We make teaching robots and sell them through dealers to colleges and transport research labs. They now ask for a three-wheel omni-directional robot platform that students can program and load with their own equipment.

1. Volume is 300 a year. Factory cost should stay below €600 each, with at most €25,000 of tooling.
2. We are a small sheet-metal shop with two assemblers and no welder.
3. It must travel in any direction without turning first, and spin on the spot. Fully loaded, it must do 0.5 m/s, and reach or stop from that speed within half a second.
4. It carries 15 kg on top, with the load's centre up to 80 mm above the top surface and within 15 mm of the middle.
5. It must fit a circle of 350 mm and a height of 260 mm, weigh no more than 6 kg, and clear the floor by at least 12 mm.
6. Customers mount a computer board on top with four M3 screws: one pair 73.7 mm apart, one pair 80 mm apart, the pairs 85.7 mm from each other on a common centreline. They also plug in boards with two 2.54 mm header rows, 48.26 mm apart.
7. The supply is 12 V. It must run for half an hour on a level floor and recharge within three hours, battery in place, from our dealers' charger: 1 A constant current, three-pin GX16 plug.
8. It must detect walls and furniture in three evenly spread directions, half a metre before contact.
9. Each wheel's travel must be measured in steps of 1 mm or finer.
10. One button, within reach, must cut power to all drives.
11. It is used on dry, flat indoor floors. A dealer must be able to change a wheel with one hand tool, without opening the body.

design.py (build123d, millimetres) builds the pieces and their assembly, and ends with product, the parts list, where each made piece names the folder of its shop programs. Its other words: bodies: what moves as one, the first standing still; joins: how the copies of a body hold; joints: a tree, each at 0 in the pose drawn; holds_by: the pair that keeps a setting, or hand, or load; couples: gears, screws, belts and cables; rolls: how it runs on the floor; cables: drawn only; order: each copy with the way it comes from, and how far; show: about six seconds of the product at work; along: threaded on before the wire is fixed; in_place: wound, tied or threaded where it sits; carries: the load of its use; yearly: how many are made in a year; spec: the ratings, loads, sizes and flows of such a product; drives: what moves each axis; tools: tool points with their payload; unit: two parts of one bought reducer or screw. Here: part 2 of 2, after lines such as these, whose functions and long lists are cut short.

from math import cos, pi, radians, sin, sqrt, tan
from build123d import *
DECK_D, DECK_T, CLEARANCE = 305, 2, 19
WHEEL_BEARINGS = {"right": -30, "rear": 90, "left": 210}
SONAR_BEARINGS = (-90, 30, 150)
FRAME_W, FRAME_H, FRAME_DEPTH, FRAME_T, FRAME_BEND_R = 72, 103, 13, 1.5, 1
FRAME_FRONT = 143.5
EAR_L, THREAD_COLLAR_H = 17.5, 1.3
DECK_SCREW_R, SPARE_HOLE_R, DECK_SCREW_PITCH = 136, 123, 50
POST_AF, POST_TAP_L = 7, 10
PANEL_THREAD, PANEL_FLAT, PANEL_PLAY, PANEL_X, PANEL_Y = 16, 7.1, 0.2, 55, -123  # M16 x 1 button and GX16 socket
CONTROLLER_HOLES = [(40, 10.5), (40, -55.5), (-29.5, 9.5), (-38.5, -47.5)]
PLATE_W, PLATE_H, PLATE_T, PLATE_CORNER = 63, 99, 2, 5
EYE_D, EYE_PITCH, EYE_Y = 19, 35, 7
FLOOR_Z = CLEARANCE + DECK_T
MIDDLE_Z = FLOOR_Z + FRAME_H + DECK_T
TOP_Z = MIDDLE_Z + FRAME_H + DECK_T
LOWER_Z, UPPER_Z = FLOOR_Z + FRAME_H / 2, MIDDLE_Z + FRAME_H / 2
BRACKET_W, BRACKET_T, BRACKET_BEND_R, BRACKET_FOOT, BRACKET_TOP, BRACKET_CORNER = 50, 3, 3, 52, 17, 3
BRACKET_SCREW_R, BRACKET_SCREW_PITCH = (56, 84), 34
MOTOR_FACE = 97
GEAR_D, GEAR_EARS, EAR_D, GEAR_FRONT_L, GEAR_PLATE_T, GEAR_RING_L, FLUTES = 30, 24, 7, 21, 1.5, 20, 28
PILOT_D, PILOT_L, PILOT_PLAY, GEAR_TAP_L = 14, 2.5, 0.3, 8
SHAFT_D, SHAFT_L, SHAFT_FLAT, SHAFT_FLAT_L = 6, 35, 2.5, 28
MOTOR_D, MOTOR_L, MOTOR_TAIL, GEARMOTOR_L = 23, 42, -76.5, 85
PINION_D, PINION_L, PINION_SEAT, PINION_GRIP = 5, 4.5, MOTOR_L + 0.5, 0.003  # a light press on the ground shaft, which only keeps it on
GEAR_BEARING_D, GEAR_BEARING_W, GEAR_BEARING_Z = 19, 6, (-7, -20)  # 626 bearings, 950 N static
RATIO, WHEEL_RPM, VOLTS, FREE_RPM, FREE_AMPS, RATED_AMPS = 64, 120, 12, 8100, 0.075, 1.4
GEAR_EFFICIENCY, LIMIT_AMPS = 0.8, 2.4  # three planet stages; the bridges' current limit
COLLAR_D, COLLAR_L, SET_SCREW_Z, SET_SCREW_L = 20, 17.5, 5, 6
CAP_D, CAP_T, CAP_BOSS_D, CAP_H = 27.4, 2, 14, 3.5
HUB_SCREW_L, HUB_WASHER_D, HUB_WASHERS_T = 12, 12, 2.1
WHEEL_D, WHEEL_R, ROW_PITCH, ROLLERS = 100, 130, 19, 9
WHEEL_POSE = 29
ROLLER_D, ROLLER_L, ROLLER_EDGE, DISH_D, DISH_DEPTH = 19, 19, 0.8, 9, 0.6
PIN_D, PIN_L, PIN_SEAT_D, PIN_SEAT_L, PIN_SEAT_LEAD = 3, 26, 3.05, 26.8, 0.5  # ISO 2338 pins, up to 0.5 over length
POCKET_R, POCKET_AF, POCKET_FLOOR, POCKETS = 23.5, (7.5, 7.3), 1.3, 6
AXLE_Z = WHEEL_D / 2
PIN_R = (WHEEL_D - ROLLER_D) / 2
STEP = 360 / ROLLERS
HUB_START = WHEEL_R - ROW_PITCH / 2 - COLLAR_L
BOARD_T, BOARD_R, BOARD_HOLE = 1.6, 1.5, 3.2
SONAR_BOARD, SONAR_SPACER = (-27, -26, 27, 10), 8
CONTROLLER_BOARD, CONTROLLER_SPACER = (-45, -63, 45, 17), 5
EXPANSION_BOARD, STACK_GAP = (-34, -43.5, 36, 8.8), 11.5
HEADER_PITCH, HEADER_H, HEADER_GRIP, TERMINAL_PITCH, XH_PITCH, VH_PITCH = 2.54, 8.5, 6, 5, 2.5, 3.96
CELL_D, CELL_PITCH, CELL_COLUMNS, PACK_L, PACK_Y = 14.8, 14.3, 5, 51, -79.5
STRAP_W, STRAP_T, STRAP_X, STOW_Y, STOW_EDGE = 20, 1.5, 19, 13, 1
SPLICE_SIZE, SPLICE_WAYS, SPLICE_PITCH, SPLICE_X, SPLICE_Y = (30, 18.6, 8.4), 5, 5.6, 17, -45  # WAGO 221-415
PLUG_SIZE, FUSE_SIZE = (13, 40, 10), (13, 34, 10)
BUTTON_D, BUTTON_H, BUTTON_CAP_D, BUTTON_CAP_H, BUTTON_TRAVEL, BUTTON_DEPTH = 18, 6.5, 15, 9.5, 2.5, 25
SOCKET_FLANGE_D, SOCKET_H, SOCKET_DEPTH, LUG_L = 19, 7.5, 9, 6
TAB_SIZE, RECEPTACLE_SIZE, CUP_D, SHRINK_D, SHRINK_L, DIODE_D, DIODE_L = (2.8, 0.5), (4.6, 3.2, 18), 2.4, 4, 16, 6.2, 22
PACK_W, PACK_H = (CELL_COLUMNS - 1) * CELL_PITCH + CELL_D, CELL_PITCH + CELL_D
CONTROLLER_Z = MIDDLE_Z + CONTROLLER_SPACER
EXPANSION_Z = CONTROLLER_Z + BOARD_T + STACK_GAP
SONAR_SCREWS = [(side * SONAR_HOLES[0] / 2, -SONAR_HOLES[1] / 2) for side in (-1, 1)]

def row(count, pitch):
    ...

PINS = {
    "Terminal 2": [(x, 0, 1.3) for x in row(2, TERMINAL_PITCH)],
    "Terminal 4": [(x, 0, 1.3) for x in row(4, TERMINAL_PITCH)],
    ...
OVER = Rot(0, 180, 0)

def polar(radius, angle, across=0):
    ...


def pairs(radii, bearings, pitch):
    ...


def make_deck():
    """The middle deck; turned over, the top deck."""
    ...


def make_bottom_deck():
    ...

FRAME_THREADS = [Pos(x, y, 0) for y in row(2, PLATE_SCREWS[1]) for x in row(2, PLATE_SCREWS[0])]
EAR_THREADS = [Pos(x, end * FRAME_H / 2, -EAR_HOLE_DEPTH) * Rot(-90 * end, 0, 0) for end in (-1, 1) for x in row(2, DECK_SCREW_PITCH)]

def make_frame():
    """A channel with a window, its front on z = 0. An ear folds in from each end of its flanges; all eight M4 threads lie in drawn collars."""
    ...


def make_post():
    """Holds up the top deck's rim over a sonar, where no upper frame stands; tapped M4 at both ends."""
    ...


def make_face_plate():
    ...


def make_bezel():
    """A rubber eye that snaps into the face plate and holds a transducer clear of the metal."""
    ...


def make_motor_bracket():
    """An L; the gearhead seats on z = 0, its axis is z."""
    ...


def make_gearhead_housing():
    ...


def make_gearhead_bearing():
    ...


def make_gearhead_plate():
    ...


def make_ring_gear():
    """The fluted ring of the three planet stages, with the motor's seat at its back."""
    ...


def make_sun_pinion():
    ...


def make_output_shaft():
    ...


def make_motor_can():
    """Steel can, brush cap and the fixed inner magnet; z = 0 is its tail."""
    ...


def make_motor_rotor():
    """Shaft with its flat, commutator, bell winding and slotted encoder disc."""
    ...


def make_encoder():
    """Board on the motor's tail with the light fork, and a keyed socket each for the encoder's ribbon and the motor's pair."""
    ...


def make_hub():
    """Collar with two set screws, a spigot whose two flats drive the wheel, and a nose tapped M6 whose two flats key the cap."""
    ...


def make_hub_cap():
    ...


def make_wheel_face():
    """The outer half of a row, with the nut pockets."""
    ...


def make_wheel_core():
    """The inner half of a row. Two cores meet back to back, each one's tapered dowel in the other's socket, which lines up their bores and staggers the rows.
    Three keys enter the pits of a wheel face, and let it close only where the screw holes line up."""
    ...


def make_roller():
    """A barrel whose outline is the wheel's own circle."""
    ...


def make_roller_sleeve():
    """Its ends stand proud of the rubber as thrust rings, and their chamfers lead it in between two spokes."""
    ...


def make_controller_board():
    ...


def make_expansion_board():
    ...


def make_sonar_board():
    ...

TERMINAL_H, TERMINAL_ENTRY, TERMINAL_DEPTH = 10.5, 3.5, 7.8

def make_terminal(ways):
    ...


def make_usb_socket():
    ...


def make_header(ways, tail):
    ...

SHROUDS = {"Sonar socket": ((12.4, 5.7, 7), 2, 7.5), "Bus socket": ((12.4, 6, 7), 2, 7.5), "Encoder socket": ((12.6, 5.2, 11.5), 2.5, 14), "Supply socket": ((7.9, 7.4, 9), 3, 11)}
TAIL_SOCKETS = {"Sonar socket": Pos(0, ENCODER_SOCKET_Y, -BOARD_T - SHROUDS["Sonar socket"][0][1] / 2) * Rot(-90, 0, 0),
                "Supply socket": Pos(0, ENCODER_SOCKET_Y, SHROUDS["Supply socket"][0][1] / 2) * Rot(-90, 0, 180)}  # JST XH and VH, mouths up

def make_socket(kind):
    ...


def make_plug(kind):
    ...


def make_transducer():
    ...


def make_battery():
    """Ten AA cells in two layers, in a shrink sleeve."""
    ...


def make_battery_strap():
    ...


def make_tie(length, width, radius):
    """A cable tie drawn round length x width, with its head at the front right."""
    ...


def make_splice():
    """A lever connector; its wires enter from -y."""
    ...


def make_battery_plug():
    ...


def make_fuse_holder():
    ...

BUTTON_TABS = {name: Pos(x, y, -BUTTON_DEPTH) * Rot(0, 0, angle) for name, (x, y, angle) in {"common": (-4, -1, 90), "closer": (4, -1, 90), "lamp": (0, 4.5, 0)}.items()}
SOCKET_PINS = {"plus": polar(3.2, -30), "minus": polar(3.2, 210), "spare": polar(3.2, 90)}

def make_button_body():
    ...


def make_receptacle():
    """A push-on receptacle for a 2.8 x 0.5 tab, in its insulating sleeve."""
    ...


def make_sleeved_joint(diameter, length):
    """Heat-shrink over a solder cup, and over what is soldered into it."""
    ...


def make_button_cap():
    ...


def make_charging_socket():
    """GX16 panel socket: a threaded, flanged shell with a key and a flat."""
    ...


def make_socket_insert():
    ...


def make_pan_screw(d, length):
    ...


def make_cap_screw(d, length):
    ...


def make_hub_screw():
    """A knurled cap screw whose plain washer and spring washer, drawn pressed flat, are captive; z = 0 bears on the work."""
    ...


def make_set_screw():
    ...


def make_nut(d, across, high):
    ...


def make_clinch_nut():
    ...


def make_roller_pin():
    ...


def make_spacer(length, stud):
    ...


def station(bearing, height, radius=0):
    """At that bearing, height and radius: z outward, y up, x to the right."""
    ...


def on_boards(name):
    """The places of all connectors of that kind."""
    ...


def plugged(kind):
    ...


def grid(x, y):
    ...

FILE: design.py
frames = [station(a, LOWER_Z, FRAME_FRONT) for a in SONAR_BEARINGS] + [station(a, UPPER_Z, FRAME_FRONT) for a in WHEEL_BEARINGS.values()]
ears = [at * hole for at in frames for hole in EAR_THREADS]
plate_holes = [at * hole for at in frames for hole in FRAME_THREADS]
sonars = [at * Pos(0, EYE_Y, -SONAR_SPACER) * OVER for at in frames[:3]]
sonar_posts = [at * Pos(x, y, -SONAR_SPACER) for at in sonars for x, y in SONAR_SCREWS]
controller_posts = [Pos(x, y, MIDDLE_Z) for x, y in CONTROLLER_HOLES]
posts = [Pos(*polar(DECK_SCREW_R, a), MIDDLE_Z) * Rot(0, 0, a) for a in SONAR_BEARINGS]
axles = [station(a, AXLE_Z) for a in WHEEL_BEARINGS.values()]
motors = [at * Pos(0, 0, MOTOR_FACE) for at in axles]
tails = [at * Pos(0, 0, MOTOR_TAIL) for at in motors]
feet = [Pos(x, y, FLOOR_Z) for x, y in pairs(BRACKET_SCREW_R, WHEEL_BEARINGS.values(), BRACKET_SCREW_PITCH)]
wheels = [at * Pos(0, 0, WHEEL_R) * Rot(0, 0, WHEEL_POSE) for at in axles]
hubs = [at * Pos(0, 0, HUB_START - WHEEL_R) for at in wheels]
caps = [at * Pos(0, 0, ROW_PITCH / 2) for at in wheels]
faces = [at * side * Pos(0, 0, ROW_PITCH / 2) for at in wheels for side in (Location(), OVER)]
cores = [at * Rot(180, 0, 0) for at in faces]
rollers = [at * Rot(0, 0, (k + 0.5) * STEP) * Pos(PIN_R, 0, 0) * Rot(90, 0, 0) for at in faces for k in range(ROLLERS)]
bolts = [at * Rot(0, 0, a + b) * Pos(POCKET_R, 0, 0) * Rot(0, 0, 30 + b) for at in wheels for a in (0, 120, 240) for b in (0, -30)]
BOLT_SEAT = ROW_PITCH / 2 + POCKET_FLOOR
button, charger = Pos(-PANEL_X, PANEL_Y, MIDDLE_Z), Pos(PANEL_X, PANEL_Y, MIDDLE_Z)
battery = Pos(0, PACK_Y, FLOOR_Z)
straps = [battery * Rot(0, 0, angle) * Pos(STRAP_X, 0, 0) for angle in (180, 0)]
fuse_holder, battery_plug = (at * Pos(0, STOW_Y, PACK_H) * Rot(0, 0, -90) for at in straps)
splices = [Pos(x, SPLICE_Y, MIDDLE_Z - DECK_T) * OVER for x in (-SPLICE_X, SPLICE_X)]  # plus, minus
diode, minus_cup = (charger * Pos(*SOCKET_PINS[name], -SOCKET_DEPTH) for name in ("plus", "minus"))
tail_plugs, motor_plugs = ([at * socket * Pos(0, 0, SHROUDS[kind][1]) for at in tails] for kind, socket in TAIL_SOCKETS.items())
sonar_plugs = [at for k, at in enumerate(plugged("Sonar socket")) if k != 4]  # the chain ends at the third sonar
LOOP_TIE, LEAD_TIE = (9.4, 11.2, 1), (10, 9, 3.5)
loop_tie = button * Pos(0, 1.4, -BUTTON_DEPTH - 10) * Rot(0, 0, -90)
lead_ties = [Pos(PANEL_X - 1, PANEL_Y + 1, 88) * Rot(0, 0, 20), Plane((50, 23, 144), x_dir=(-0.3, 0.5, 1), z_dir=(0.2, 0.92, -0.4)).location]


# ---------------------------------------------------------------- harness
def ends(at, points, way=(0, 0, 1)):
    """Where the wires of a lead end on a part, and the way in which they leave it."""
    return [(at * Pos(*p)).position for p in points], (at * Pos(*way)).position - at.position


def plug_ends(at, kind):
    return ends(at, [(x, 0, SHROUDS[kind][2] - 1) for x, *_ in PINS[kind]])


def terminal_ends(at, ways, first):
    return ends(at, [(x, 0.1, TERMINAL_ENTRY) for x in row(ways, TERMINAL_PITCH)[first:first + 2]], (0, -1, 0))


def lead(d, colours, start, way, end, lay=0):
    """Wires of diameter d side by side, from start by way to end; lay: the length of one twist."""
    (first, out), (last, back) = start, end
    middle = lambda points: sum(points, Vector()) / len(points)
    path = Edge.make_spline([middle(first), *map(Vector, way), middle(last)], [out, -back], scale=False)
    count = round(path.length / (lay / 6 if lay else 4 * d + 3))
    places = [(path.position_at(k / count), path.tangent_at(k / count)) for k in range(count + 1)]
    if len(colours) == 1:
        strands = [[p for p, _ in places]]
    else:
        across = [(first[-1] - first[0]).normalized()]
        for _, t in places[1:]:
            across.append((across[-1] - t * across[-1].dot(t)).normalized())
        twist = across[-1].get_signed_angle(last[-1] - last[0], places[-1][1]) + (360 * round(path.length / lay) if lay else 0)
        fan = lambda points, run: ((points[1] - points[0]).length - d) * cos(radians(90 * min(run / 22, 1))) ** 2
        strands = [[] for _ in colours]
        for k, ((p, t), a) in enumerate(zip(places, across)):
            f = k / count
            pitch = d + fan(first, f * path.length) + fan(last, (1 - f) * path.length)
            side = a * cos(radians(twist * f)) + t.cross(a) * sin(radians(twist * f))
            for strand, u in zip(strands, row(len(colours), pitch)):
                strand.append(p + side * u)
    wires = []
    for colour, s in zip(colours, strands):
        ways = [out, *[(b - a).normalized() for a, b in zip(s, s[2:])], -back]
        wires.append({"d": d, "finish": colour, "through": [["chassis", [round(v, 2) for v in p], [round(v, 3) for v in t]] for p, t in zip(s, ways)]})
    return wires


RED, BLACK, GREY, WHITE = "#d0141e plastic", "black plastic", "#c9c2cc plastic", "#ece6ee plastic"
PAIR, POWER_D, MOTOR_WIRE_D, RIBBON_D = (RED, BLACK), 2.3, 2.1, 1.3
tab_end = lambda name: ends(button * BUTTON_TABS[name], [(0, 0, -RECEPTACLE_SIZE[2])], (0, 0, -1))
diode_end, cup_end = (ends(at, [(0, 0, -length)], (0, 0, -1)) for at, length in ((diode, DIODE_L), (minus_cup, SHRINK_L)))
plus, minus = ([ends(at, [(x, 6 - SPLICE_SIZE[1] / 2, SPLICE_SIZE[2] / 2 - 0.5)], (0, -1, 0)) for x in row(SPLICE_WAYS, -SPLICE_PITCH)] for at in splices)
pole = lambda side, x: ends(battery_plug, [(x, side * (PLUG_SIZE[1] / 2 - 2), PLUG_SIZE[2] / 2)], (0, side, 0))
fuse_end = lambda side: ends(fuse_holder, [(0, side * FUSE_SIZE[1] / 2, FUSE_SIZE[2] / 2)], (0, side, 0))
pack_end = lambda y: ends(battery, [(0, y, PACK_H)])
inlet = [ends(on_boards("Terminal 2")[0], [(x, 0.1, TERMINAL_ENTRY)], (0, -1, 0)) for x in row(2, TERMINAL_PITCH)]
supply_ends = [plug_ends(at, "Supply socket") for at in plugged("Supply socket")]
motor_ends = [plug_ends(at, "Supply socket") for at in motor_plugs]
encoder_ends = [plug_ends(at, "Sonar socket") for at in tail_plugs]
encoder_plugs = [plug_ends(at, "Encoder socket") for at in plugged("Encoder socket")]
sonar_ends = [plug_ends(at, "Sonar socket") for at in sonar_plugs]
controller_motors, expansion_motors = on_boards("Terminal 4")

if __name__ == "__main__":
    deck, frame, post, face_plate, bezel = make_deck(), make_frame(), make_post(), make_face_plate(), make_bezel()
    bracket, hub, hub_cap = make_motor_bracket(), make_hub(), make_hub_cap()
    housing, gear_bearing, gear_plate, ring_gear, shaft = make_gearhead_housing(), make_gearhead_bearing(), make_gearhead_plate(), make_ring_gear(), make_output_shaft()
    can, rotor, encoder, pinion = make_motor_can(), make_motor_rotor(), make_encoder(), make_sun_pinion()
    wheel_face, wheel_core, roller, sleeve, pin = make_wheel_face(), make_wheel_core(), make_roller(), make_roller_sleeve(), make_roller_pin()
    sonar_board, transducer, strap = make_sonar_board(), make_transducer(), make_battery_strap()
    m4_short, m4_long, m3_short, m3_middle, m3_long = (make_pan_screw(*size) for size in ((4, 6), (4, 8), (3, 5), (3, 6), (3, 10)))
    m4_cap, hub_screw, set_screw = make_cap_screw(4, 25), make_hub_screw(), make_set_screw()
    clinch_nut, m3_nut, m4_nut, panel_nut = make_clinch_nut(), make_nut(3, 5.5, 2.4), make_nut(4, 7, 3.2), make_nut(PANEL_THREAD, 19, 3)
    splice, receptacle = make_splice(), make_receptacle()
    sonar_spacer, board_spacer = make_spacer(SONAR_SPACER, 0), make_spacer(CONTROLLER_SPACER, 6)
    terminal = {n: make_terminal(n) for n in (2, 4)}
    header = {n: make_header(n, 3) for n in (6, 8)}
    stacking = {n: make_header(n, BOARD_T + STACK_GAP - HEADER_H + HEADER_GRIP) for n in (6, 8)}
    socket, plug = {kind: make_socket(kind) for kind in SHROUDS}, {kind: make_plug(kind) for kind in SHROUDS}
    assembly = Compound(children=[
        Pos(0, 0, CLEARANCE) * make_bottom_deck(),  # Bottom deck-1
        Pos(0, 0, MIDDLE_Z - DECK_T) * deck,  # Deck-1
        Pos(0, 0, TOP_Z) * OVER * deck,  # Deck-2
        *[at * frame for at in frames],  # Frame
        *[at * Pos(0, 0, DECK_T) * m4_short for at in ears],  # Deck screw
        *[at * face_plate for at in frames],  # Face plate
        *[at * Pos(0, 0, PLATE_T) * m4_short for at in plate_holes],  # Plate screw
        *[at * post for at in posts],  # Post
        *[at * end * m4_long for end in (Pos(0, 0, -DECK_T) * OVER, Pos(0, 0, FRAME_H + DECK_T)) for at in posts],  # Post screw
        *[at * bracket for at in motors],  # Motor bracket
        *[at * Pos(0, 0, BRACKET_T) * clinch_nut for at in feet],  # Bracket nut
        *[at * Pos(0, 0, -DECK_T) * OVER * m4_long for at in feet],  # Bracket screw
        *[at * housing for at in motors],  # Gearhead housing
        *[at * Pos(0, 0, z) * gear_bearing for at in motors for z in GEAR_BEARING_Z],  # Gearhead bearing
        *[at * Pos(0, 0, -GEAR_FRONT_L) * gear_plate for at in motors],  # Gearhead plate
        *[at * Pos(0, 0, -GEAR_FRONT_L - GEAR_PLATE_T) * ring_gear for at in motors],  # Ring gear
        *[at * Rot(0, 0, WHEEL_POSE) * shaft for at in motors],  # Output shaft
        *[at * Pos(0, 0, PINION_SEAT) * pinion for at in tails],  # Sun pinion
        *[at * can for at in tails],  # Motor stator
        *[at * rotor for at in tails],  # Motor rotor
        *[at * encoder for at in tails],  # Encoder
        *[at * Pos(x, y, BRACKET_T) * m3_long for at in motors for x, y in grid(GEAR_EARS, GEAR_EARS)],  # Motor screw
        *[at * hub for at in hubs],  # Hub
        *[at * Pos(0, 0, SET_SCREW_Z) * turn * Pos(0, 0, tip + SET_SCREW_L) * set_screw for at in hubs for turn, tip in ((Rot(-90, 0, 0), SHAFT_FLAT), (Rot(0, 90, 0), SHAFT_D / 2))],  # Set screw
        *[at * wheel_face for at in faces],  # Wheel face
        *[at * wheel_core for at in cores],  # Wheel core
        *[at * roller for at in rollers],  # Roller
        *[at * sleeve for at in rollers],  # Roller sleeve
        *[at * Pos(0, 0, -PIN_L / 2) * pin for at in rollers],  # Roller pin
        *[at * Pos(0, 0, BOLT_SEAT) * m4_cap for at in bolts],  # Wheel screw
        *[at * Pos(0, 0, -BOLT_SEAT) * OVER * m4_nut for at in bolts],  # Wheel nut
        *[at * hub_cap for at in caps],  # Hub cap
        *[at * Pos(0, 0, CAP_H) * hub_screw for at in caps],  # Hub screw
        *[at * Pos(x, EYE_Y, PLATE_T) * bezel for at in frames[:3] for x in row(2, EYE_PITCH)],  # Bezel
        *[at * sonar_board for at in sonars],  # Sonar board
        *[at * transducer for at in on_boards("Transducer")],  # Transducer
        *[at * sonar_spacer for at in sonar_posts],  # Sonar spacer
        *[at * Pos(0, 0, -PLATE_T) * OVER * m3_middle for at in sonar_posts],  # Spacer screw
        *[at * Pos(0, 0, SONAR_SPACER + BOARD_T) * m3_short for at in sonar_posts],  # Sonar screw
        Pos(0, 0, CONTROLLER_Z) * make_controller_board(),  # Controller board-1
        Pos(0, 0, EXPANSION_Z) * make_expansion_board(),  # Expansion board-1
        *[at * board_spacer for at in controller_posts],  # Board spacer
        *[at * Pos(0, 0, -DECK_T) * OVER * m3_nut for at in controller_posts],  # Spacer nut
        *[at * Pos(0, 0, CONTROLLER_SPACER + BOARD_T) * m3_short for at in controller_posts],  # Board screw
        *[at * terminal[2] for at in on_boards("Terminal 2")],  # Terminal 2
        *[at * terminal[4] for at in on_boards("Terminal 4")],  # Terminal 4
        *[at * make_usb_socket() for at in on_boards("USB socket")],  # USB socket
        *[at * header[6] for at in on_boards("Header socket 6")],  # Header socket 6
        *[at * header[8] for at in on_boards("Header socket 8")],  # Header socket 8
        *[at * stacking[6] for at in on_boards("Stacking header 6")],  # Stacking header 6
        *[at * stacking[8] for at in on_boards("Stacking header 8")],  # Stacking header 8
        *[at * socket["Bus socket"] for at in on_boards("Bus socket")],  # Bus socket
        *[at * socket["Sonar socket"] for at in on_boards("Sonar socket")],  # Sonar socket
        *[at * socket["Encoder socket"] for at in on_boards("Encoder socket")],  # Encoder socket
        *[at * socket["Supply socket"] for at in on_boards("Supply socket")],  # Supply socket
        *[at * plug["Bus socket"] for at in plugged("Bus socket")],  # Bus plug
        *[at * plug["Sonar socket"] for at in sonar_plugs],  # Sonar plug
        *[at * plug["Encoder socket"] for at in plugged("Encoder socket")],  # Encoder plug
        *[at * plug["Supply socket"] for at in plugged("Supply socket")],  # Supply plug
        *[at * plug["Sonar socket"] for at in tail_plugs],  # Tail plug
        *[at * plug["Supply socket"] for at in motor_plugs],  # Motor plug
        battery * make_battery(),  # Battery-1
        *[at * strap for at in straps],  # Battery strap
        battery * Pos(0, 0, PACK_H / 2) * make_tie(PACK_W - 3, PACK_L + 2 * STRAP_T, STRAP_T),  # Battery tie-1
        battery_plug * make_battery_plug(),  # Battery plug-1
        fuse_holder * make_fuse_holder(),  # Fuse holder-1
        button * make_button_body(),  # Power switch-1
        button * make_button_cap(),  # Power button-1
        charger * make_charging_socket(),  # Charging socket-1
        charger * make_socket_insert(),  # Socket insert-1
        *[at * Pos(0, 0, -DECK_T) * OVER * panel_nut for at in (button, charger)],  # Panel nut
        *[button * at * receptacle for at in BUTTON_TABS.values()],  # Receptacle
        diode * make_sleeved_joint(DIODE_D, DIODE_L),  # Charge diode-1
        minus_cup * make_sleeved_joint(SHRINK_D, SHRINK_L),  # Cup sleeve-1
        *[at * splice for at in splices],  # Lever connector
        loop_tie * make_tie(*LOOP_TIE),  # Loop tie-1
        *[at * make_tie(*LEAD_TIE) for at in lead_ties],  # Lead tie
    ])


# ---------------------------------------------------------------- product
def copies(name, count, group=0):
    """The names of that many copies; group 1 gives the next so many."""
    return [f"{name}-{group * count + k + 1}" for k in range(count)]


def axis_of(at, way=(0, 0, 1)):
    return [round(v, 6) for v in (at * Pos(*way)).position - at.position]


def put(names, at=Location(), way=(0, 0, 1), travel=30):
    return {"put": names, "from": axis_of(at, way), "travel": travel}


def thread(male, d, pitch, start, end):
    return {"male": male, "d": d, "pitch": pitch, "from": list(start), "to": list(end)}


def made(folder, material, finish, **more):
    return {"folder": folder, "material": material, "finish": finish, **more}


def bought(name, finish, material, grams, **more):
    return {"bought": name, "finish": finish, "material": material, "grams": grams, **more}


YELLOW, MATT_BLACK, WHEEL_GREY, GREEN, NATURAL = "#ffcc00 paint", "#26272a paint", "#6f7f8c plastic", "#4f9e3f plastic", "#ece8d8 plastic"
MOTOR = "coreless DC motor 12 V 17 W 1.4 A, 8100 rpm, with optical encoder"
GEARBOX = "planetary gearbox 64:1, 30 mm, with two 626 output bearings"
BUTTON = "latching illuminated push button switch 16 mm, 24 V DC 10 A"
CHARGER = "GX16 3-pin charging socket 7 A"
LOCKED = "with thread lock"  # what clamps plastic is drawn lightly: hub screw 2.5 N m, wheel screws 0.5, motor screws 0.4
DOWNWARD, INWARD = (0, 0, -1), (0, 0, -1)
GEARBOX_FRONT = {"Gearhead housing": 1, "Gearhead bearing": 2, "Gearhead plate": 1, "Output shaft": 1}
MOTOR_PARTS = {"Motor stator": 1, "Motor rotor": 1, "Encoder": 1}
WHEEL_PARTS = {"Output shaft": 1, "Hub": 1, "Set screw": 2, "Wheel face": 2, "Wheel core": 2, "Roller pin": 18, "Wheel screw": 6, "Wheel nut": 6, "Hub cap": 1, "Hub screw": 1}
SIDES = list(WHEEL_BEARINGS)
parts_of = lambda parts, k: [name for piece, count in parts.items() for name in copies(piece, count, k)]
CONTROLLER_FITTINGS = [*copies("Terminal 2", 2), "Terminal 4-1", "USB socket-1", "Supply socket-1", *copies("Header socket 6", 2), *copies("Header socket 8", 2)]
EXPANSION_FITTINGS = [*copies("Terminal 2", 2, 1), "Terminal 4-2", "Bus socket-1", "Supply socket-2", *copies("Encoder socket", 3), *copies("Stacking header 6", 2), *copies("Stacking header 8", 2)]


def wheel_torque(amps):
    """N m at the wheel."""
    return round((amps - FREE_AMPS) * VOLTS / (FREE_RPM * pi / 30) * RATIO * GEAR_EFFICIENCY, 2)


def roller_steps(n):
    """The pin goes in greased, which keeps it in place."""
    at = rollers[n]
    return {"group": f"roller set {n + 1}", "steps": [{"put": [f"Roller sleeve-{n + 1}"]}, put([f"Roller-{n + 1}"], at), put([f"Roller pin-{n + 1}"], at)]}


def wheel_steps(k):
    """The nuts are pressed into the inner face first; the wheel is then built lying on that face."""
    at, sets = wheels[k], lambda r: [f"@roller set {n + 1}" for n in range(r * ROLLERS, (r + 1) * ROLLERS)]
    return {"group": f"{SIDES[k]} wheel set", "steps": [
        {"put": [f"Wheel face-{2 * k + 2}"]}, put(copies("Wheel nut", 6, k), at, DOWNWARD, 15), put(sets(2 * k + 1), at), put([f"Wheel core-{2 * k + 2}"], at), put([f"Wheel core-{2 * k + 1}"], at),
        put(sets(2 * k), at), put([f"Wheel face-{2 * k + 1}"], at), put(copies("Wheel screw", 6, k), at, travel=35)]}


def sonar_steps(k):
    at, board = frames[k], f"Sonar board-{k + 1}"
    return [{"group": f"sonar module {k + 1}", "steps": [{"put": [board]}, put(copies("Sonar socket", 2, k), at, INWARD, 12), put(copies("Transducer", 2, k), at, travel=10)]},
            {"group": f"sonar {k + 1}", "steps": [
                {"put": [f"Face plate-{k + 1}"]}, put(copies("Bezel", 2, k), at, travel=12), put(copies("Sonar spacer", 2, k), at, INWARD, 12), put(copies("Spacer screw", 2, k), at, travel=12),
                put([f"@sonar module {k + 1}"], at, INWARD, 25), put(copies("Sonar screw", 2, k), at, INWARD, 15)]}]


def drive_steps(k):
    """Both press fits of the gearmotor are made while its gearbox is still open: the pinion with the tail of the motor's shaft on the anvil, the ring gear with the can in a collet.
    The planet stages and the front housing close it afterwards."""
    at, name = motors[k], SIDES[k]
    return [{"group": f"{name} gearmotor", "steps": [
        {"put": parts_of(MOTOR_PARTS, k)}, put([f"Sun pinion-{k + 1}"], at, travel=10), put([f"Ring gear-{k + 1}"], at, travel=20), put(parts_of(GEARBOX_FRONT, k), at, travel=20)]},
        {"group": f"{name} drive", "steps": [
        {"put": [f"Motor bracket-{k + 1}"]}, put(copies("Bracket nut", 4, k), travel=8), put([f"@{name} gearmotor"], at, INWARD, 45), put(copies("Motor screw", 4, k), at, travel=15),
        put([f"Hub-{k + 1}"], at, travel=40), put([f"Set screw-{2 * k + 1}"], hubs[k], (0, 1, 0), 15), put([f"Set screw-{2 * k + 2}"], hubs[k], (1, 0, 0), 15)]},
        put([f"@{name} drive"], travel=70), put(copies("Bracket screw", 4, k), way=DOWNWARD, travel=12)]


def rolling(distance, seconds):
    """The robot drives sideways; the rollers of the two slanting wheels take up what their wheels don't roll."""
    slip = lambda n: -distance * cos(radians(WHEEL_BEARINGS[SIDES[n // (2 * ROLLERS)]])) / radians(ROLLER_D / 2)
    return {"move": {"roll": distance, **{f"roller {n + 1}": round(slip(n) * (-1) ** (n // ROLLERS)) for n in range(len(rollers)) if SIDES[n // (2 * ROLLERS)] != "rear"}}, "seconds": seconds}


def deck_screws(storey, end):
    return [name for k in range(3) for name in copies("Deck screw", 2, 2 * (3 * storey + k) + end)]

product = {
    "name": "Three-wheel omni wheel robot platform",
    "yearly": 300,
    "pieces": {
        "Bottom deck": made("bottom_deck", "aluminium 5052-H32", YELLOW),
        "Deck": made("deck", "aluminium 5052-H32", YELLOW),
        "Frame": made("frame", "steel DC01", MATT_BLACK, threads=[thread(False, 4, 0.7, at.position, (at * Pos(0, 0, -FRAME_T - THREAD_COLLAR_H)).position) for at in FRAME_THREADS + EAR_THREADS]),
        "Face plate": made("face_plate", "steel DC01", YELLOW),
        "Post": made("post", "aluminium 6061-T6", "aluminium", threads=[thread(False, 4, 0.7, (0, 0, 0), (0, 0, POST_TAP_L)), thread(False, 4, 0.7, (0, 0, FRAME_H), (0, 0, FRAME_H - POST_TAP_L))]),
        "Motor bracket": made("motor_bracket", "mild steel S235", MATT_BLACK),
        "Hub": made("hub", "aluminium 6061-T6", "aluminium"),
        "Hub cap": made("hub_cap", "aluminium 6061-T6", MATT_BLACK),
        "Wheel face": made("wheel_face", "PA6-GF30", WHEEL_GREY),
        "Wheel core": made("wheel_core", "PA6-GF30", WHEEL_GREY),
        "Roller": made("roller", "rubber NR", "black rubber"),
        "Roller sleeve": made("roller_sleeve", "brass C360", "brass"),
        "Bezel": made("bezel", "rubber EPDM", "black rubber"),
        "Controller board": made("controller_board", "FR4", "#14502d plastic"),
        "Expansion board": made("expansion_board", "FR4", "#14502d plastic"),
        "Sonar board": made("sonar_board", "FR4", "#14502d plastic"),
        "Gearhead housing": bought(GEARBOX, BLACK, "PA6-GF30", 24, threads=[thread(False, 3, 0.5, (x, y, 0), (x, y, -GEAR_TAP_L)) for x, y in grid(GEAR_EARS, GEAR_EARS)]),
        "Gearhead bearing": bought(GEARBOX, "steel", "bearing steel 100Cr6", 8),
        "Gearhead plate": bought(GEARBOX, NATURAL, "acetal (POM)", 1),
        "Ring gear": bought(GEARBOX, BLACK, "sintered steel", 35),
        "Output shaft": bought(GEARBOX, "steel", "steel C45", 55),
        "Sun pinion": bought(GEARBOX, "steel", "steel C45", 0.5),
        "Motor stator": bought(MOTOR, "blackened steel", "mild steel S235", 70),
        "Motor rotor": bought(MOTOR, "copper", "copper", 18),
        "Encoder": bought(MOTOR, "#14502d plastic", "FR4", 5),
        "Roller pin": {"bought": "ISO2338 3x26"},
        "Wheel screw": {"bought": f"ISO4762 M4x25 {LOCKED}", "finish": "chrome"},
        "Wheel nut": {"bought": "ISO4032 M4"},
        "Set screw": {"bought": f"ISO4026 M4x6 {LOCKED}"},
        "Hub screw": bought(f"socket cap screw M6x12 with captive plain and spring washers (SEMS), {LOCKED}", "chrome", "stainless steel 304", 7, threads=[thread(True, 6, 1, (0, 0, 0), (0, 0, HUB_WASHERS_T - HUB_SCREW_L))]),
        "Bracket nut": {"bought": "CLINCH M4"},
        **{name: {"bought": f"ISO7045 {size} {LOCKED}", "finish": "chrome"} for name, size in (
            ("Deck screw", "M4x6"), ("Plate screw", "M4x6"), ("Bracket screw", "M4x8"), ("Post screw", "M4x8"), ("Spacer screw", "M3x6"), ("Sonar screw", "M3x5"), ("Board screw", "M3x5"))},
        "Motor screw": {"bought": f"ISO7045 M3x10 {LOCKED}", "finish": "blackened steel"},
        "Spacer nut": {"bought": f"ISO4032 M3 {LOCKED}"},
        "Sonar spacer": bought("hexagon spacer M3 x 8, female-female", "brass", "brass C360", 1, threads=[thread(False, 3, 0.5, (0, 0, 0), (0, 0, SONAR_SPACER))]),
        "Board spacer": bought("hexagon spacer M3 x 5, male-female", "brass", "brass C360", 1, threads=[thread(False, 3, 0.5, (0, 0, CONTROLLER_SPACER), (0, 0, 1)), thread(True, 3, 0.5, (0, 0, 0), (0, 0, -6))]),
        "Transducer": bought("ultrasonic sensor transducer 16 mm, 40 kHz", "aluminium", "aluminium 6061-T6", 2),
        **{f"Terminal {n}": bought(f"screw terminal block MX126, 5.0 mm, {n} poles, 10 A", GREEN, "PA6", n) for n in (2, 4)},
        "USB socket": bought("USB type B socket", "steel", "steel DC01", 4),
        **{f"Header socket {n}": bought(f"header socket 1 x {n}, 2.54 mm", BLACK, "PBT-GF30", 0.6) for n in (6, 8)},
        **{f"Stacking header {n}": bought(f"stacking header 1 x {n}, 2.54 mm", BLACK, "PBT-GF30", 0.8) for n in (6, 8)},
        "Bus socket": bought("JST XH socket S4B-XH-A-1, 3 A", NATURAL, "PA6", 0.5),
        "Sonar socket": bought("JST XH socket B4B-XH-A, 3 A", NATURAL, "PA6", 0.5),
        "Encoder socket": bought("Molex SL shrouded header, 4 poles, 3 A", BLACK, "PBT-GF30", 0.7),
        "Supply socket": bought("JST VH socket B2P-VH-B, 10 A", BLACK, "PA6", 0.7),
        **{name: bought("JST XH plug XHP-4, 3 A", NATURAL, "PA6", 0.4) for name in ("Bus plug", "Sonar plug", "Tail plug")},
        "Encoder plug": bought("Molex SL plug, 4 poles, 3 A", BLACK, "PBT-GF30", 0.6),
        **{name: bought("JST VH plug VHR-2N, 10 A", BLACK, "PA6", 0.6) for name in ("Supply plug", "Motor plug")},
        "Battery": bought("NiMH battery pack 12 V 1.8 Ah, 10 AA cells", "#0b8a63 plastic", "steel DC01", 300),
        "Battery strap": bought("hook-and-loop strap 20 mm", "#cdbb94 fabric", "fabric", 3),
        **{name: bought(f"cable tie 2.5 x {length}", NATURAL, "PA6", length / 300, flexible=True) for name, length in (("Battery tie", 300), ("Loop tie", 100), ("Lead tie", 100))},
        "Lever connector": bought("lever terminal WAGO 221-415, 5 ways, 32 A, on adhesive foam tape", "#d9d9d4 plastic", "PC", 4),
        "Receptacle": bought("insulated push-on terminal 2.8 x 0.5, 10 A", BLACK, "PA6", 0.5),
        "Charge diode": bought("Schottky diode SB540, 40 V 5 A, in heat-shrink sleeve", BLACK, "PVC", 1.5),
        "Cup sleeve": bought("adhesive-lined heat-shrink sleeve 4.8 x 16", BLACK, "PVC", 0.2),
        "Battery plug": bought("two-pole battery connector, Tamiya type, 15 A, mated", "#e6dfb4 plastic", "PA6", 6),
        "Fuse holder": bought("in-line holder with mini blade fuse 7.5 A", "black rubber", "PVC", 8),
        "Power switch": bought(BUTTON, BLACK, "PC", 9, threads=[thread(True, 16, 1, (0, 0, 0), (0, 0, -12))]),
        "Power button": bought(BUTTON, "#e0202c plastic", "PC", 2),
        "Charging socket": bought(CHARGER, "chrome", "zinc", 8, threads=[thread(True, 16, 1, (0, 0, 0), (0, 0, -SOCKET_DEPTH))]),
        "Socket insert": bought(CHARGER, BLACK, "bakelite", 3),
        "Panel nut": bought("panel nut M16x1", "chrome", "brass C360", 2.5, threads=[thread(False, 16, 1, (0, 0, 0), (0, 0, 3))]),
    },
    "bodies": {
        "chassis": ["Bottom deck-1"],
        **{f"{side} wheel": parts_of(WHEEL_PARTS, k) for k, side in enumerate(SIDES)},
        **{f"{side} rotor": [f"Motor rotor-{k + 1}", f"Sun pinion-{k + 1}"] for k, side in enumerate(SIDES)},
        **{f"roller {n + 1}": [f"Roller-{n + 1}", f"Roller sleeve-{n + 1}"] for n in range(len(rollers))},
        "button": ["Power button-1"],
    },
    "joins": [
        # Clinch nuts enter their holes size on size, and hold by the sheet that flows into their groove
        *[[nut, f"Motor bracket-{k + 1}", "press"] for k in range(3) for nut in copies("Bracket nut", 4, k)],
        *[[nut, f"Wheel face-{2 * k + 2}", "press"] for k in range(3) for nut in copies("Wheel nut", 6, k)],
        # Motor and gearbox come from their maker as one gearmotor, the can pressed into the ring gear and the pinion onto the shaft
        *[[f"{a}-{k + 1}", f"{b}-{k + 1}", "press"] for k in range(3) for a, b in (("Motor stator", "Ring gear"), ("Sun pinion", "Motor rotor"))],
        *[[f"Roller-{n + 1}", f"Roller sleeve-{n + 1}", "overmould"] for n in range(len(rollers))],
        *[[name, f"Face plate-{k + 1}", "snap"] for k in range(3) for name in copies("Bezel", 2, k)],
        *[[name, f"Sonar board-{k + 1}", "solder"] for k in range(3) for name in copies("Transducer", 2, k) + copies("Sonar socket", 2, k)],
        *[[name, "Controller board-1", "solder"] for name in CONTROLLER_FITTINGS],
        *[[name, "Expansion board-1", "solder"] for name in EXPANSION_FITTINGS],
        # Headers and plugs hold by their contact springs and catches, and come apart by hand
        *[[f"Stacking header {n}-{k}", f"Header socket {n}-{k}", "press"] for n in (6, 8) for k in (1, 2)],
        *[[f"{kind} plug-{k + 1}", f"{kind} socket-{k + 1}", "press"] for kind, count in (("Bus", 1), ("Supply", 2), ("Encoder", 3)) for k in range(count)],
        *[[f"Sonar plug-{k + 1}", f"Sonar socket-{n}", "press"] for k, n in enumerate((1, 2, 3, 4, 6))],
        *[[f"{plug}-{k + 1}", f"Encoder-{k + 1}", "press"] for k in range(3) for plug in ("Tail plug", "Motor plug")],
        *[[name, "Power switch-1", "press"] for name in copies("Receptacle", 3)],
        ["Charge diode-1", "Socket insert-1", "solder"], ["Cup sleeve-1", "Socket insert-1", "glue"],
        *[[name, "Battery-1", "tie"] for name in (*copies("Battery strap", 2), "Battery tie-1")],
        ["Battery strap-1", "Fuse holder-1", "tie"], ["Battery strap-2", "Battery plug-1", "tie"], ["Loop tie-1", "Receptacle-1", "tie"],
        *[[name, "Deck-1", "glue"] for name in copies("Lever connector", 2)],
    ],
    "joints": [
        *[{"name": f"{side} wheel", "type": "hinge", "on": "chassis", "moves": f"{side} wheel", "at": list(at.position), "axis": axis_of(at)} for side, at in zip(SIDES, wheels)],
        *[{"name": f"{side} rotor", "type": "hinge", "on": "chassis", "moves": f"{side} rotor", "at": list(at.position), "axis": axis_of(at)} for side, at in zip(SIDES, tails)],
        *[{"name": f"roller {n + 1}", "type": "hinge", "on": f"{SIDES[n // (2 * ROLLERS)]} wheel", "moves": f"roller {n + 1}", "at": list(at.position), "axis": axis_of(at)} for n, at in enumerate(rollers)],
        {"name": "power button", "type": "slide", "on": "chassis", "moves": "button", "at": list(button.position), "axis": [0, 0, -1], "range": [0, BUTTON_TRAVEL], "holds_by": ["Power button-1", "Power switch-1"]},
    ],
    "couples": [{"follows": f"{side} rotor", "drive": f"{side} wheel", "ratio": RATIO, "between": [f"Sun pinion-{k + 1}", f"Output shaft-{k + 1}"], "unit": True} for k, side in enumerate(SIDES)],
    # Rated is what the motor gives at its lasting 1.4 A (0.96 N m, at about 95 rpm); the speed is reached on a level floor. The gearmotor's published 1.67 N m
    # takes 2.4 A: the bridges give that for 20 s, then fall back to 1.4 A. Their limit keeps it from its stall torque of 4.9 N m.
    "drives": [{"joint": f"{side} wheel", "by": [f"Motor stator-{k + 1}", f"Motor rotor-{k + 1}"], "rated": wheel_torque(RATED_AMPS), "peak": wheel_torque(LIMIT_AMPS), "speed": 6 * WHEEL_RPM, "brake": False}
               for k, side in enumerate(SIDES)],
    # With the load at this point it tips at 3.0 m/s2, and two wheels at their peak give 2.9. The motor processor, which students can't reprogram, ramps starts and stops at 1.5 m/s2,
    # which holds for a full load whose centre lies within 20 of the axis and up to 100 above the top deck; taller loads go on the middle deck.
    "tools": [{"on": "Deck-2", "at": [0, 0, TOP_Z], "payload_kg": 15}],
    "rolls": {"along": [1, 0, 0], "wheels": [[f"{side} wheel", *copies("Roller", 2 * ROLLERS, k)] for k, side in enumerate(SIDES)]},
    # Rails. Battery, 12 V, 1 mm2: pack -> 7.5 A fuse -> battery plug (15 A) -> a lever connector each for plus and minus. Plus goes on through the power
    #   button (10 A), which cuts all drives, to controller J1 (10 A). The most that it carries is 3 x 2.4 A and 0.3 A of logic, 7.5 A.
    #   Expansion board, 12 V, 5 A: the twisted pair (0.5 mm2) from controller J6 to expansion J1, VH plugs of 10 A.
    #   Charging, 1 A from a constant-current charger: socket -> diode -> plus connector. The diode keeps the socket's pins dead, and no drive current passes them.
    #   5 V: a 0.5 A regulator on the controller for its logic, a 2 A step-down converter on the expansion board for encoders and sonars.
    # Right and left motor: bridges U2 and U3 of the expansion board, terminal J2. Rear motor: bridge U5 of the controller, terminal J2.
    #   Each bridge is a 6 A part limited to 2.4 A; its pair is 0.75 mm2 and ends in a VH plug on the motor's tail. There are no brakes or fans.
    # Encoders: a four-wire ribbon each (5 V, ground, A, B) from the tail's XH plug to expansion J6, J7, J8, and through the headers to the motor processor on the controller, which alone commands the three bridges.
    # Sonars: one four-wire ribbon (5 V, ground, RS485 A, B) from expansion J3 to the front sonar, and on to the other two.
    "cables": [
        *lead(POWER_D, [RED], pack_end(2), [(-5, -76, 62), (-20, -74, 66), (-42, -76, 61), (-52, -85, 57), (-46, -92, 55)], fuse_end(1)),
        *lead(POWER_D, [RED], fuse_end(-1), [(10, -93, 58), (32, -90, 59), (50, -84, 55), (54, -75, 54), (47, -70, 55)], pole(1, 3)),
        *lead(POWER_D, [BLACK], pack_end(-4), [(5, -83, 62), (20, -82, 66), (44, -80, 62), (58, -73, 58), (52, -64.5, 55)], pole(1, -3)),
        *lead(POWER_D, [RED], pole(-1, 3), [(-10, -69, 59), (-20, -70, 76), (-20, -78, 98), (-17, -75, 114), (-17, -63, 120)], plus[2]),
        *lead(POWER_D, [BLACK], pole(-1, -3), [(-10, -63.5, 59), (-14, -66, 76), (-2, -75, 96), (5, -74, 113), (5.8, -63, 120)], minus[0]),
        *lead(POWER_D, [RED], diode_end, [(56, -124, 87), (56, -126, 72), (48, -124, 64), (42, -120, 69), (51, -120, 86), (51, -112, 103), (30, -92, 109), (2, -80, 108), (-6, -70, 117), (-5.8, -61, 120)], plus[4]),
        *lead(POWER_D, [BLACK], cup_end, [(52, -124, 88), (51, -120, 76), (60, -115, 68), (65, -116, 75), (56, -121, 87), (57, -111, 100), (45, -89, 113), (30, -72, 119), (28.2, -62, 120)], minus[4]),
        *lead(POWER_D, [RED], tab_end("common"), [(-61, -125, 70), (-61, -126, 52), (-50, -123, 44), (-41, -114, 56), (-40, -104, 84), (-36, -88, 110), (-29, -70, 119), (-28.2, -62, 120)], plus[0]),
        *lead(1.5, [BLACK], tab_end("lamp"), [(-55, -118, 70), (-51, -114, 61), (-46, -107, 68), (-38, -99, 90), (-12, -89, 99), (8, -80, 102), (11, -72, 114), (11.4, -62, 120)], minus[1]),
        *lead(POWER_D, [RED], tab_end("closer"), [(-52, -125, 68), (-45, -122, 57), (-38, -118, 66), (-35, -113, 88), (-25, -108, 106), (-9, -104, 115), (-5, -101, 124), (-2, -94, 129), (20, -88, 128.5),
                                                  (45, -73, 130), (57, -51, 135), (55, -37, 136)], inlet[0]),
        *lead(POWER_D, [BLACK], minus[2], [(17, -63, 120), (14, -78, 115), (5, -92, 112), (1, -98, 117), (0, -99, 125), (4, -95, 132), (19, -87, 131), (44, -70, 133), (58, -50, 138), (58, -35, 139), (50, -30.5, 136.5)], inlet[1]),
        *lead(1.8, PAIR, supply_ends[0], [(31, 16, 155), (35, 30, 153), (39, 49, 149), (48, 56, 149), (53, 47, 153), (39, 26, 167), (29, 9, 174)], supply_ends[1], lay=24),
        *lead(MOTOR_WIRE_D, PAIR, terminal_ends(expansion_motors, 4, 0), [(48, -21, 147), (69, -12, 141), (77, 10, 137), (67, 33, 136), (44, 50, 137), (28, 56, 134), (22, 57, 124), (23, 48, 108), (23, 15, 102), (20, -10, 90)], motor_ends[0]),
        *lead(MOTOR_WIRE_D, PAIR, terminal_ends(expansion_motors, 4, 2), [(48, -10, 146), (64, -6, 148), (65, 14, 139), (61, 32, 144), (40, 48, 143), (24, 55, 135), (13, 59, 124), (8, 50, 109), (-11, 21, 103), (-22, -10, 89)], motor_ends[2]),
        *lead(MOTOR_WIRE_D, PAIR, terminal_ends(controller_motors, 4, 2), [(53, -7, 134), (69, -1, 131), (76, 16, 131), (65, 35, 131), (46, 46, 133), (31, 50, 134), (21, 49, 120), (17, 45, 101), (4, 31, 88)], motor_ends[1]),
        *lead(RIBBON_D, [GREY] * 4, encoder_plugs[0], [(5, -31, 169), (20, -24, 169), (37, -2, 157), (49, 22, 142.5), (45, 38, 137), (24, 48, 138), (10, 50, 133), (7, 50, 123), (8, 41, 106), (13, 10, 94), (15, -5, 83)], encoder_ends[0]),
        *lead(RIBBON_D, [GREY] * 4, encoder_plugs[1], [(7, -1, 165), (20, 6, 163), (30, 10, 160), (43, 14, 152), (48, 22, 145), (44, 39, 142), (21, 50, 140), (7, 58, 134), (1, 50, 121), (-2, 46, 102), (-4, 20, 87)], encoder_ends[1]),
        *lead(RIBBON_D, [GREY] * 4, encoder_plugs[2], [(9, 4, 177), (28, 15, 167), (44, 14, 154), (49, 23, 147), (52, 42, 140), (19, 56, 145), (-1, 50, 137), (-8, 51, 124), (-5, 40, 101), (-7, 11, 91), (-9, -7, 85)], encoder_ends[2]),
        *lead(RIBBON_D, [WHITE] * 4, plug_ends(plugged("Bus socket")[0], "Bus socket"), [(46, -38, 147), (52, -52, 142), (42, -72, 138), (20, -92, 135), (7, -101, 132), (3, -104, 123), (0, -106, 100), (-5, -110, 72), (-7, -116, 61)], sonar_ends[1]),
        *lead(RIBBON_D, [GREY] * 4, sonar_ends[0], [(9, -117, 56), (16, -119, 40), (32, -121, 27), (45, -108, 26), (45, -78, 28), (38, -50, 31), (32, -22, 29), (45, 4, 26), (78, 30, 28), (96, 46, 48), (103, 51.5, 58)], sonar_ends[3]),
        *lead(RIBBON_D, [GREY] * 4, sonar_ends[2], [(96, 63, 57), (84, 59, 38), (55, 48, 26), (0, 36, 27), (-55, 48, 26), (-84, 59, 38), (-96, 63, 57)], sonar_ends[4]),
    ],
    "order": [
        {"put": ["Bottom deck-1"]},
        *[step for k in range(3) for step in drive_steps(k)],
        put([*copies("Tail plug", 3), *copies("Motor plug", 3)], travel=15),
        put(["Battery-1"], travel=60), put(["Battery plug-1", "Fuse holder-1"]), {"put": copies("Battery strap", 2), "in_place": "tied"}, {"put": ["Battery tie-1"], "in_place": "tied"},
        put(copies("Frame", 3), travel=60), put(deck_screws(0, 0), way=DOWNWARD, travel=12),
        *[step for k in range(3) for step in (*sonar_steps(k), put([f"@sonar {k + 1}"], frames[k]), put(copies("Plate screw", 4, k), frames[k], travel=12))],
        *[put(names, frames[k], INWARD, 8) for k, names in enumerate((copies("Sonar plug", 2), copies("Sonar plug", 2, 1), ["Sonar plug-5"]))],
        {"group": "controller", "steps": [{"put": ["Controller board-1"]}, put(CONTROLLER_FITTINGS, travel=15)]},
        {"group": "expansion", "steps": [{"put": ["Expansion board-1"]}, put(EXPANSION_FITTINGS, travel=20)]},
        {"group": "middle deck", "steps": [
            {"put": ["Deck-1"]}, put(["Power switch-1", "Power button-1"], travel=40), put(["Charging socket-1", "Socket insert-1"]), put(copies("Panel nut", 2), way=DOWNWARD, travel=35),
            put([*copies("Receptacle", 3), "Charge diode-1", "Cup sleeve-1", *copies("Lever connector", 2)], way=DOWNWARD, travel=10),
            put(copies("Board spacer", 4), travel=12), put(copies("Spacer nut", 4), way=DOWNWARD, travel=10), put(["@controller"]), put(copies("Board screw", 4), travel=20),
            put(copies("Frame", 3, 1)), put(deck_screws(1, 0), way=DOWNWARD, travel=12),
            put(copies("Post", 3)), put(copies("Post screw", 3), way=DOWNWARD, travel=12)]},
        put(["@middle deck"], travel=60), put(deck_screws(0, 1), travel=12),
        put(["@expansion"]), put([*copies("Encoder plug", 3), *copies("Supply plug", 2)], travel=20), put(["Bus plug-1"], way=(1, 0, 0), travel=12),
        {"put": ["Loop tie-1", *copies("Lead tie", 2)], "in_place": "tied"},
        *[roller_steps(n) for n in range(len(rollers))],
        *[step for k in range(3) for step in (wheel_steps(k), put([f"@{SIDES[k]} wheel set"], wheels[k], travel=45),
                                              *[put([f"{name}-{k + 1}"], wheels[k], travel=20) for name in ("Hub cap", "Hub screw")])],
        *[step for k in range(3, 6) for step in (put([f"Face plate-{k + 1}"], frames[k]), put(copies("Plate screw", 4, k), frames[k], travel=12))],
        put(["Deck-2"]), put([*deck_screws(1, 1), *copies("Post screw", 3, 1)], travel=12),
    ],
    "show": [{"move": {"power button": BUTTON_TRAVEL}, "seconds": 0.5}, rolling(350, 2), rolling(-350, 3), rolling(0, 2)],
    "carries": [{"on": ["Deck-2"], "newtons": 150}],
    "spec": {"size": [DECK_D, DECK_D, None], "grams": 5400, "volts": VOLTS, "run_hours": 0.5},
}
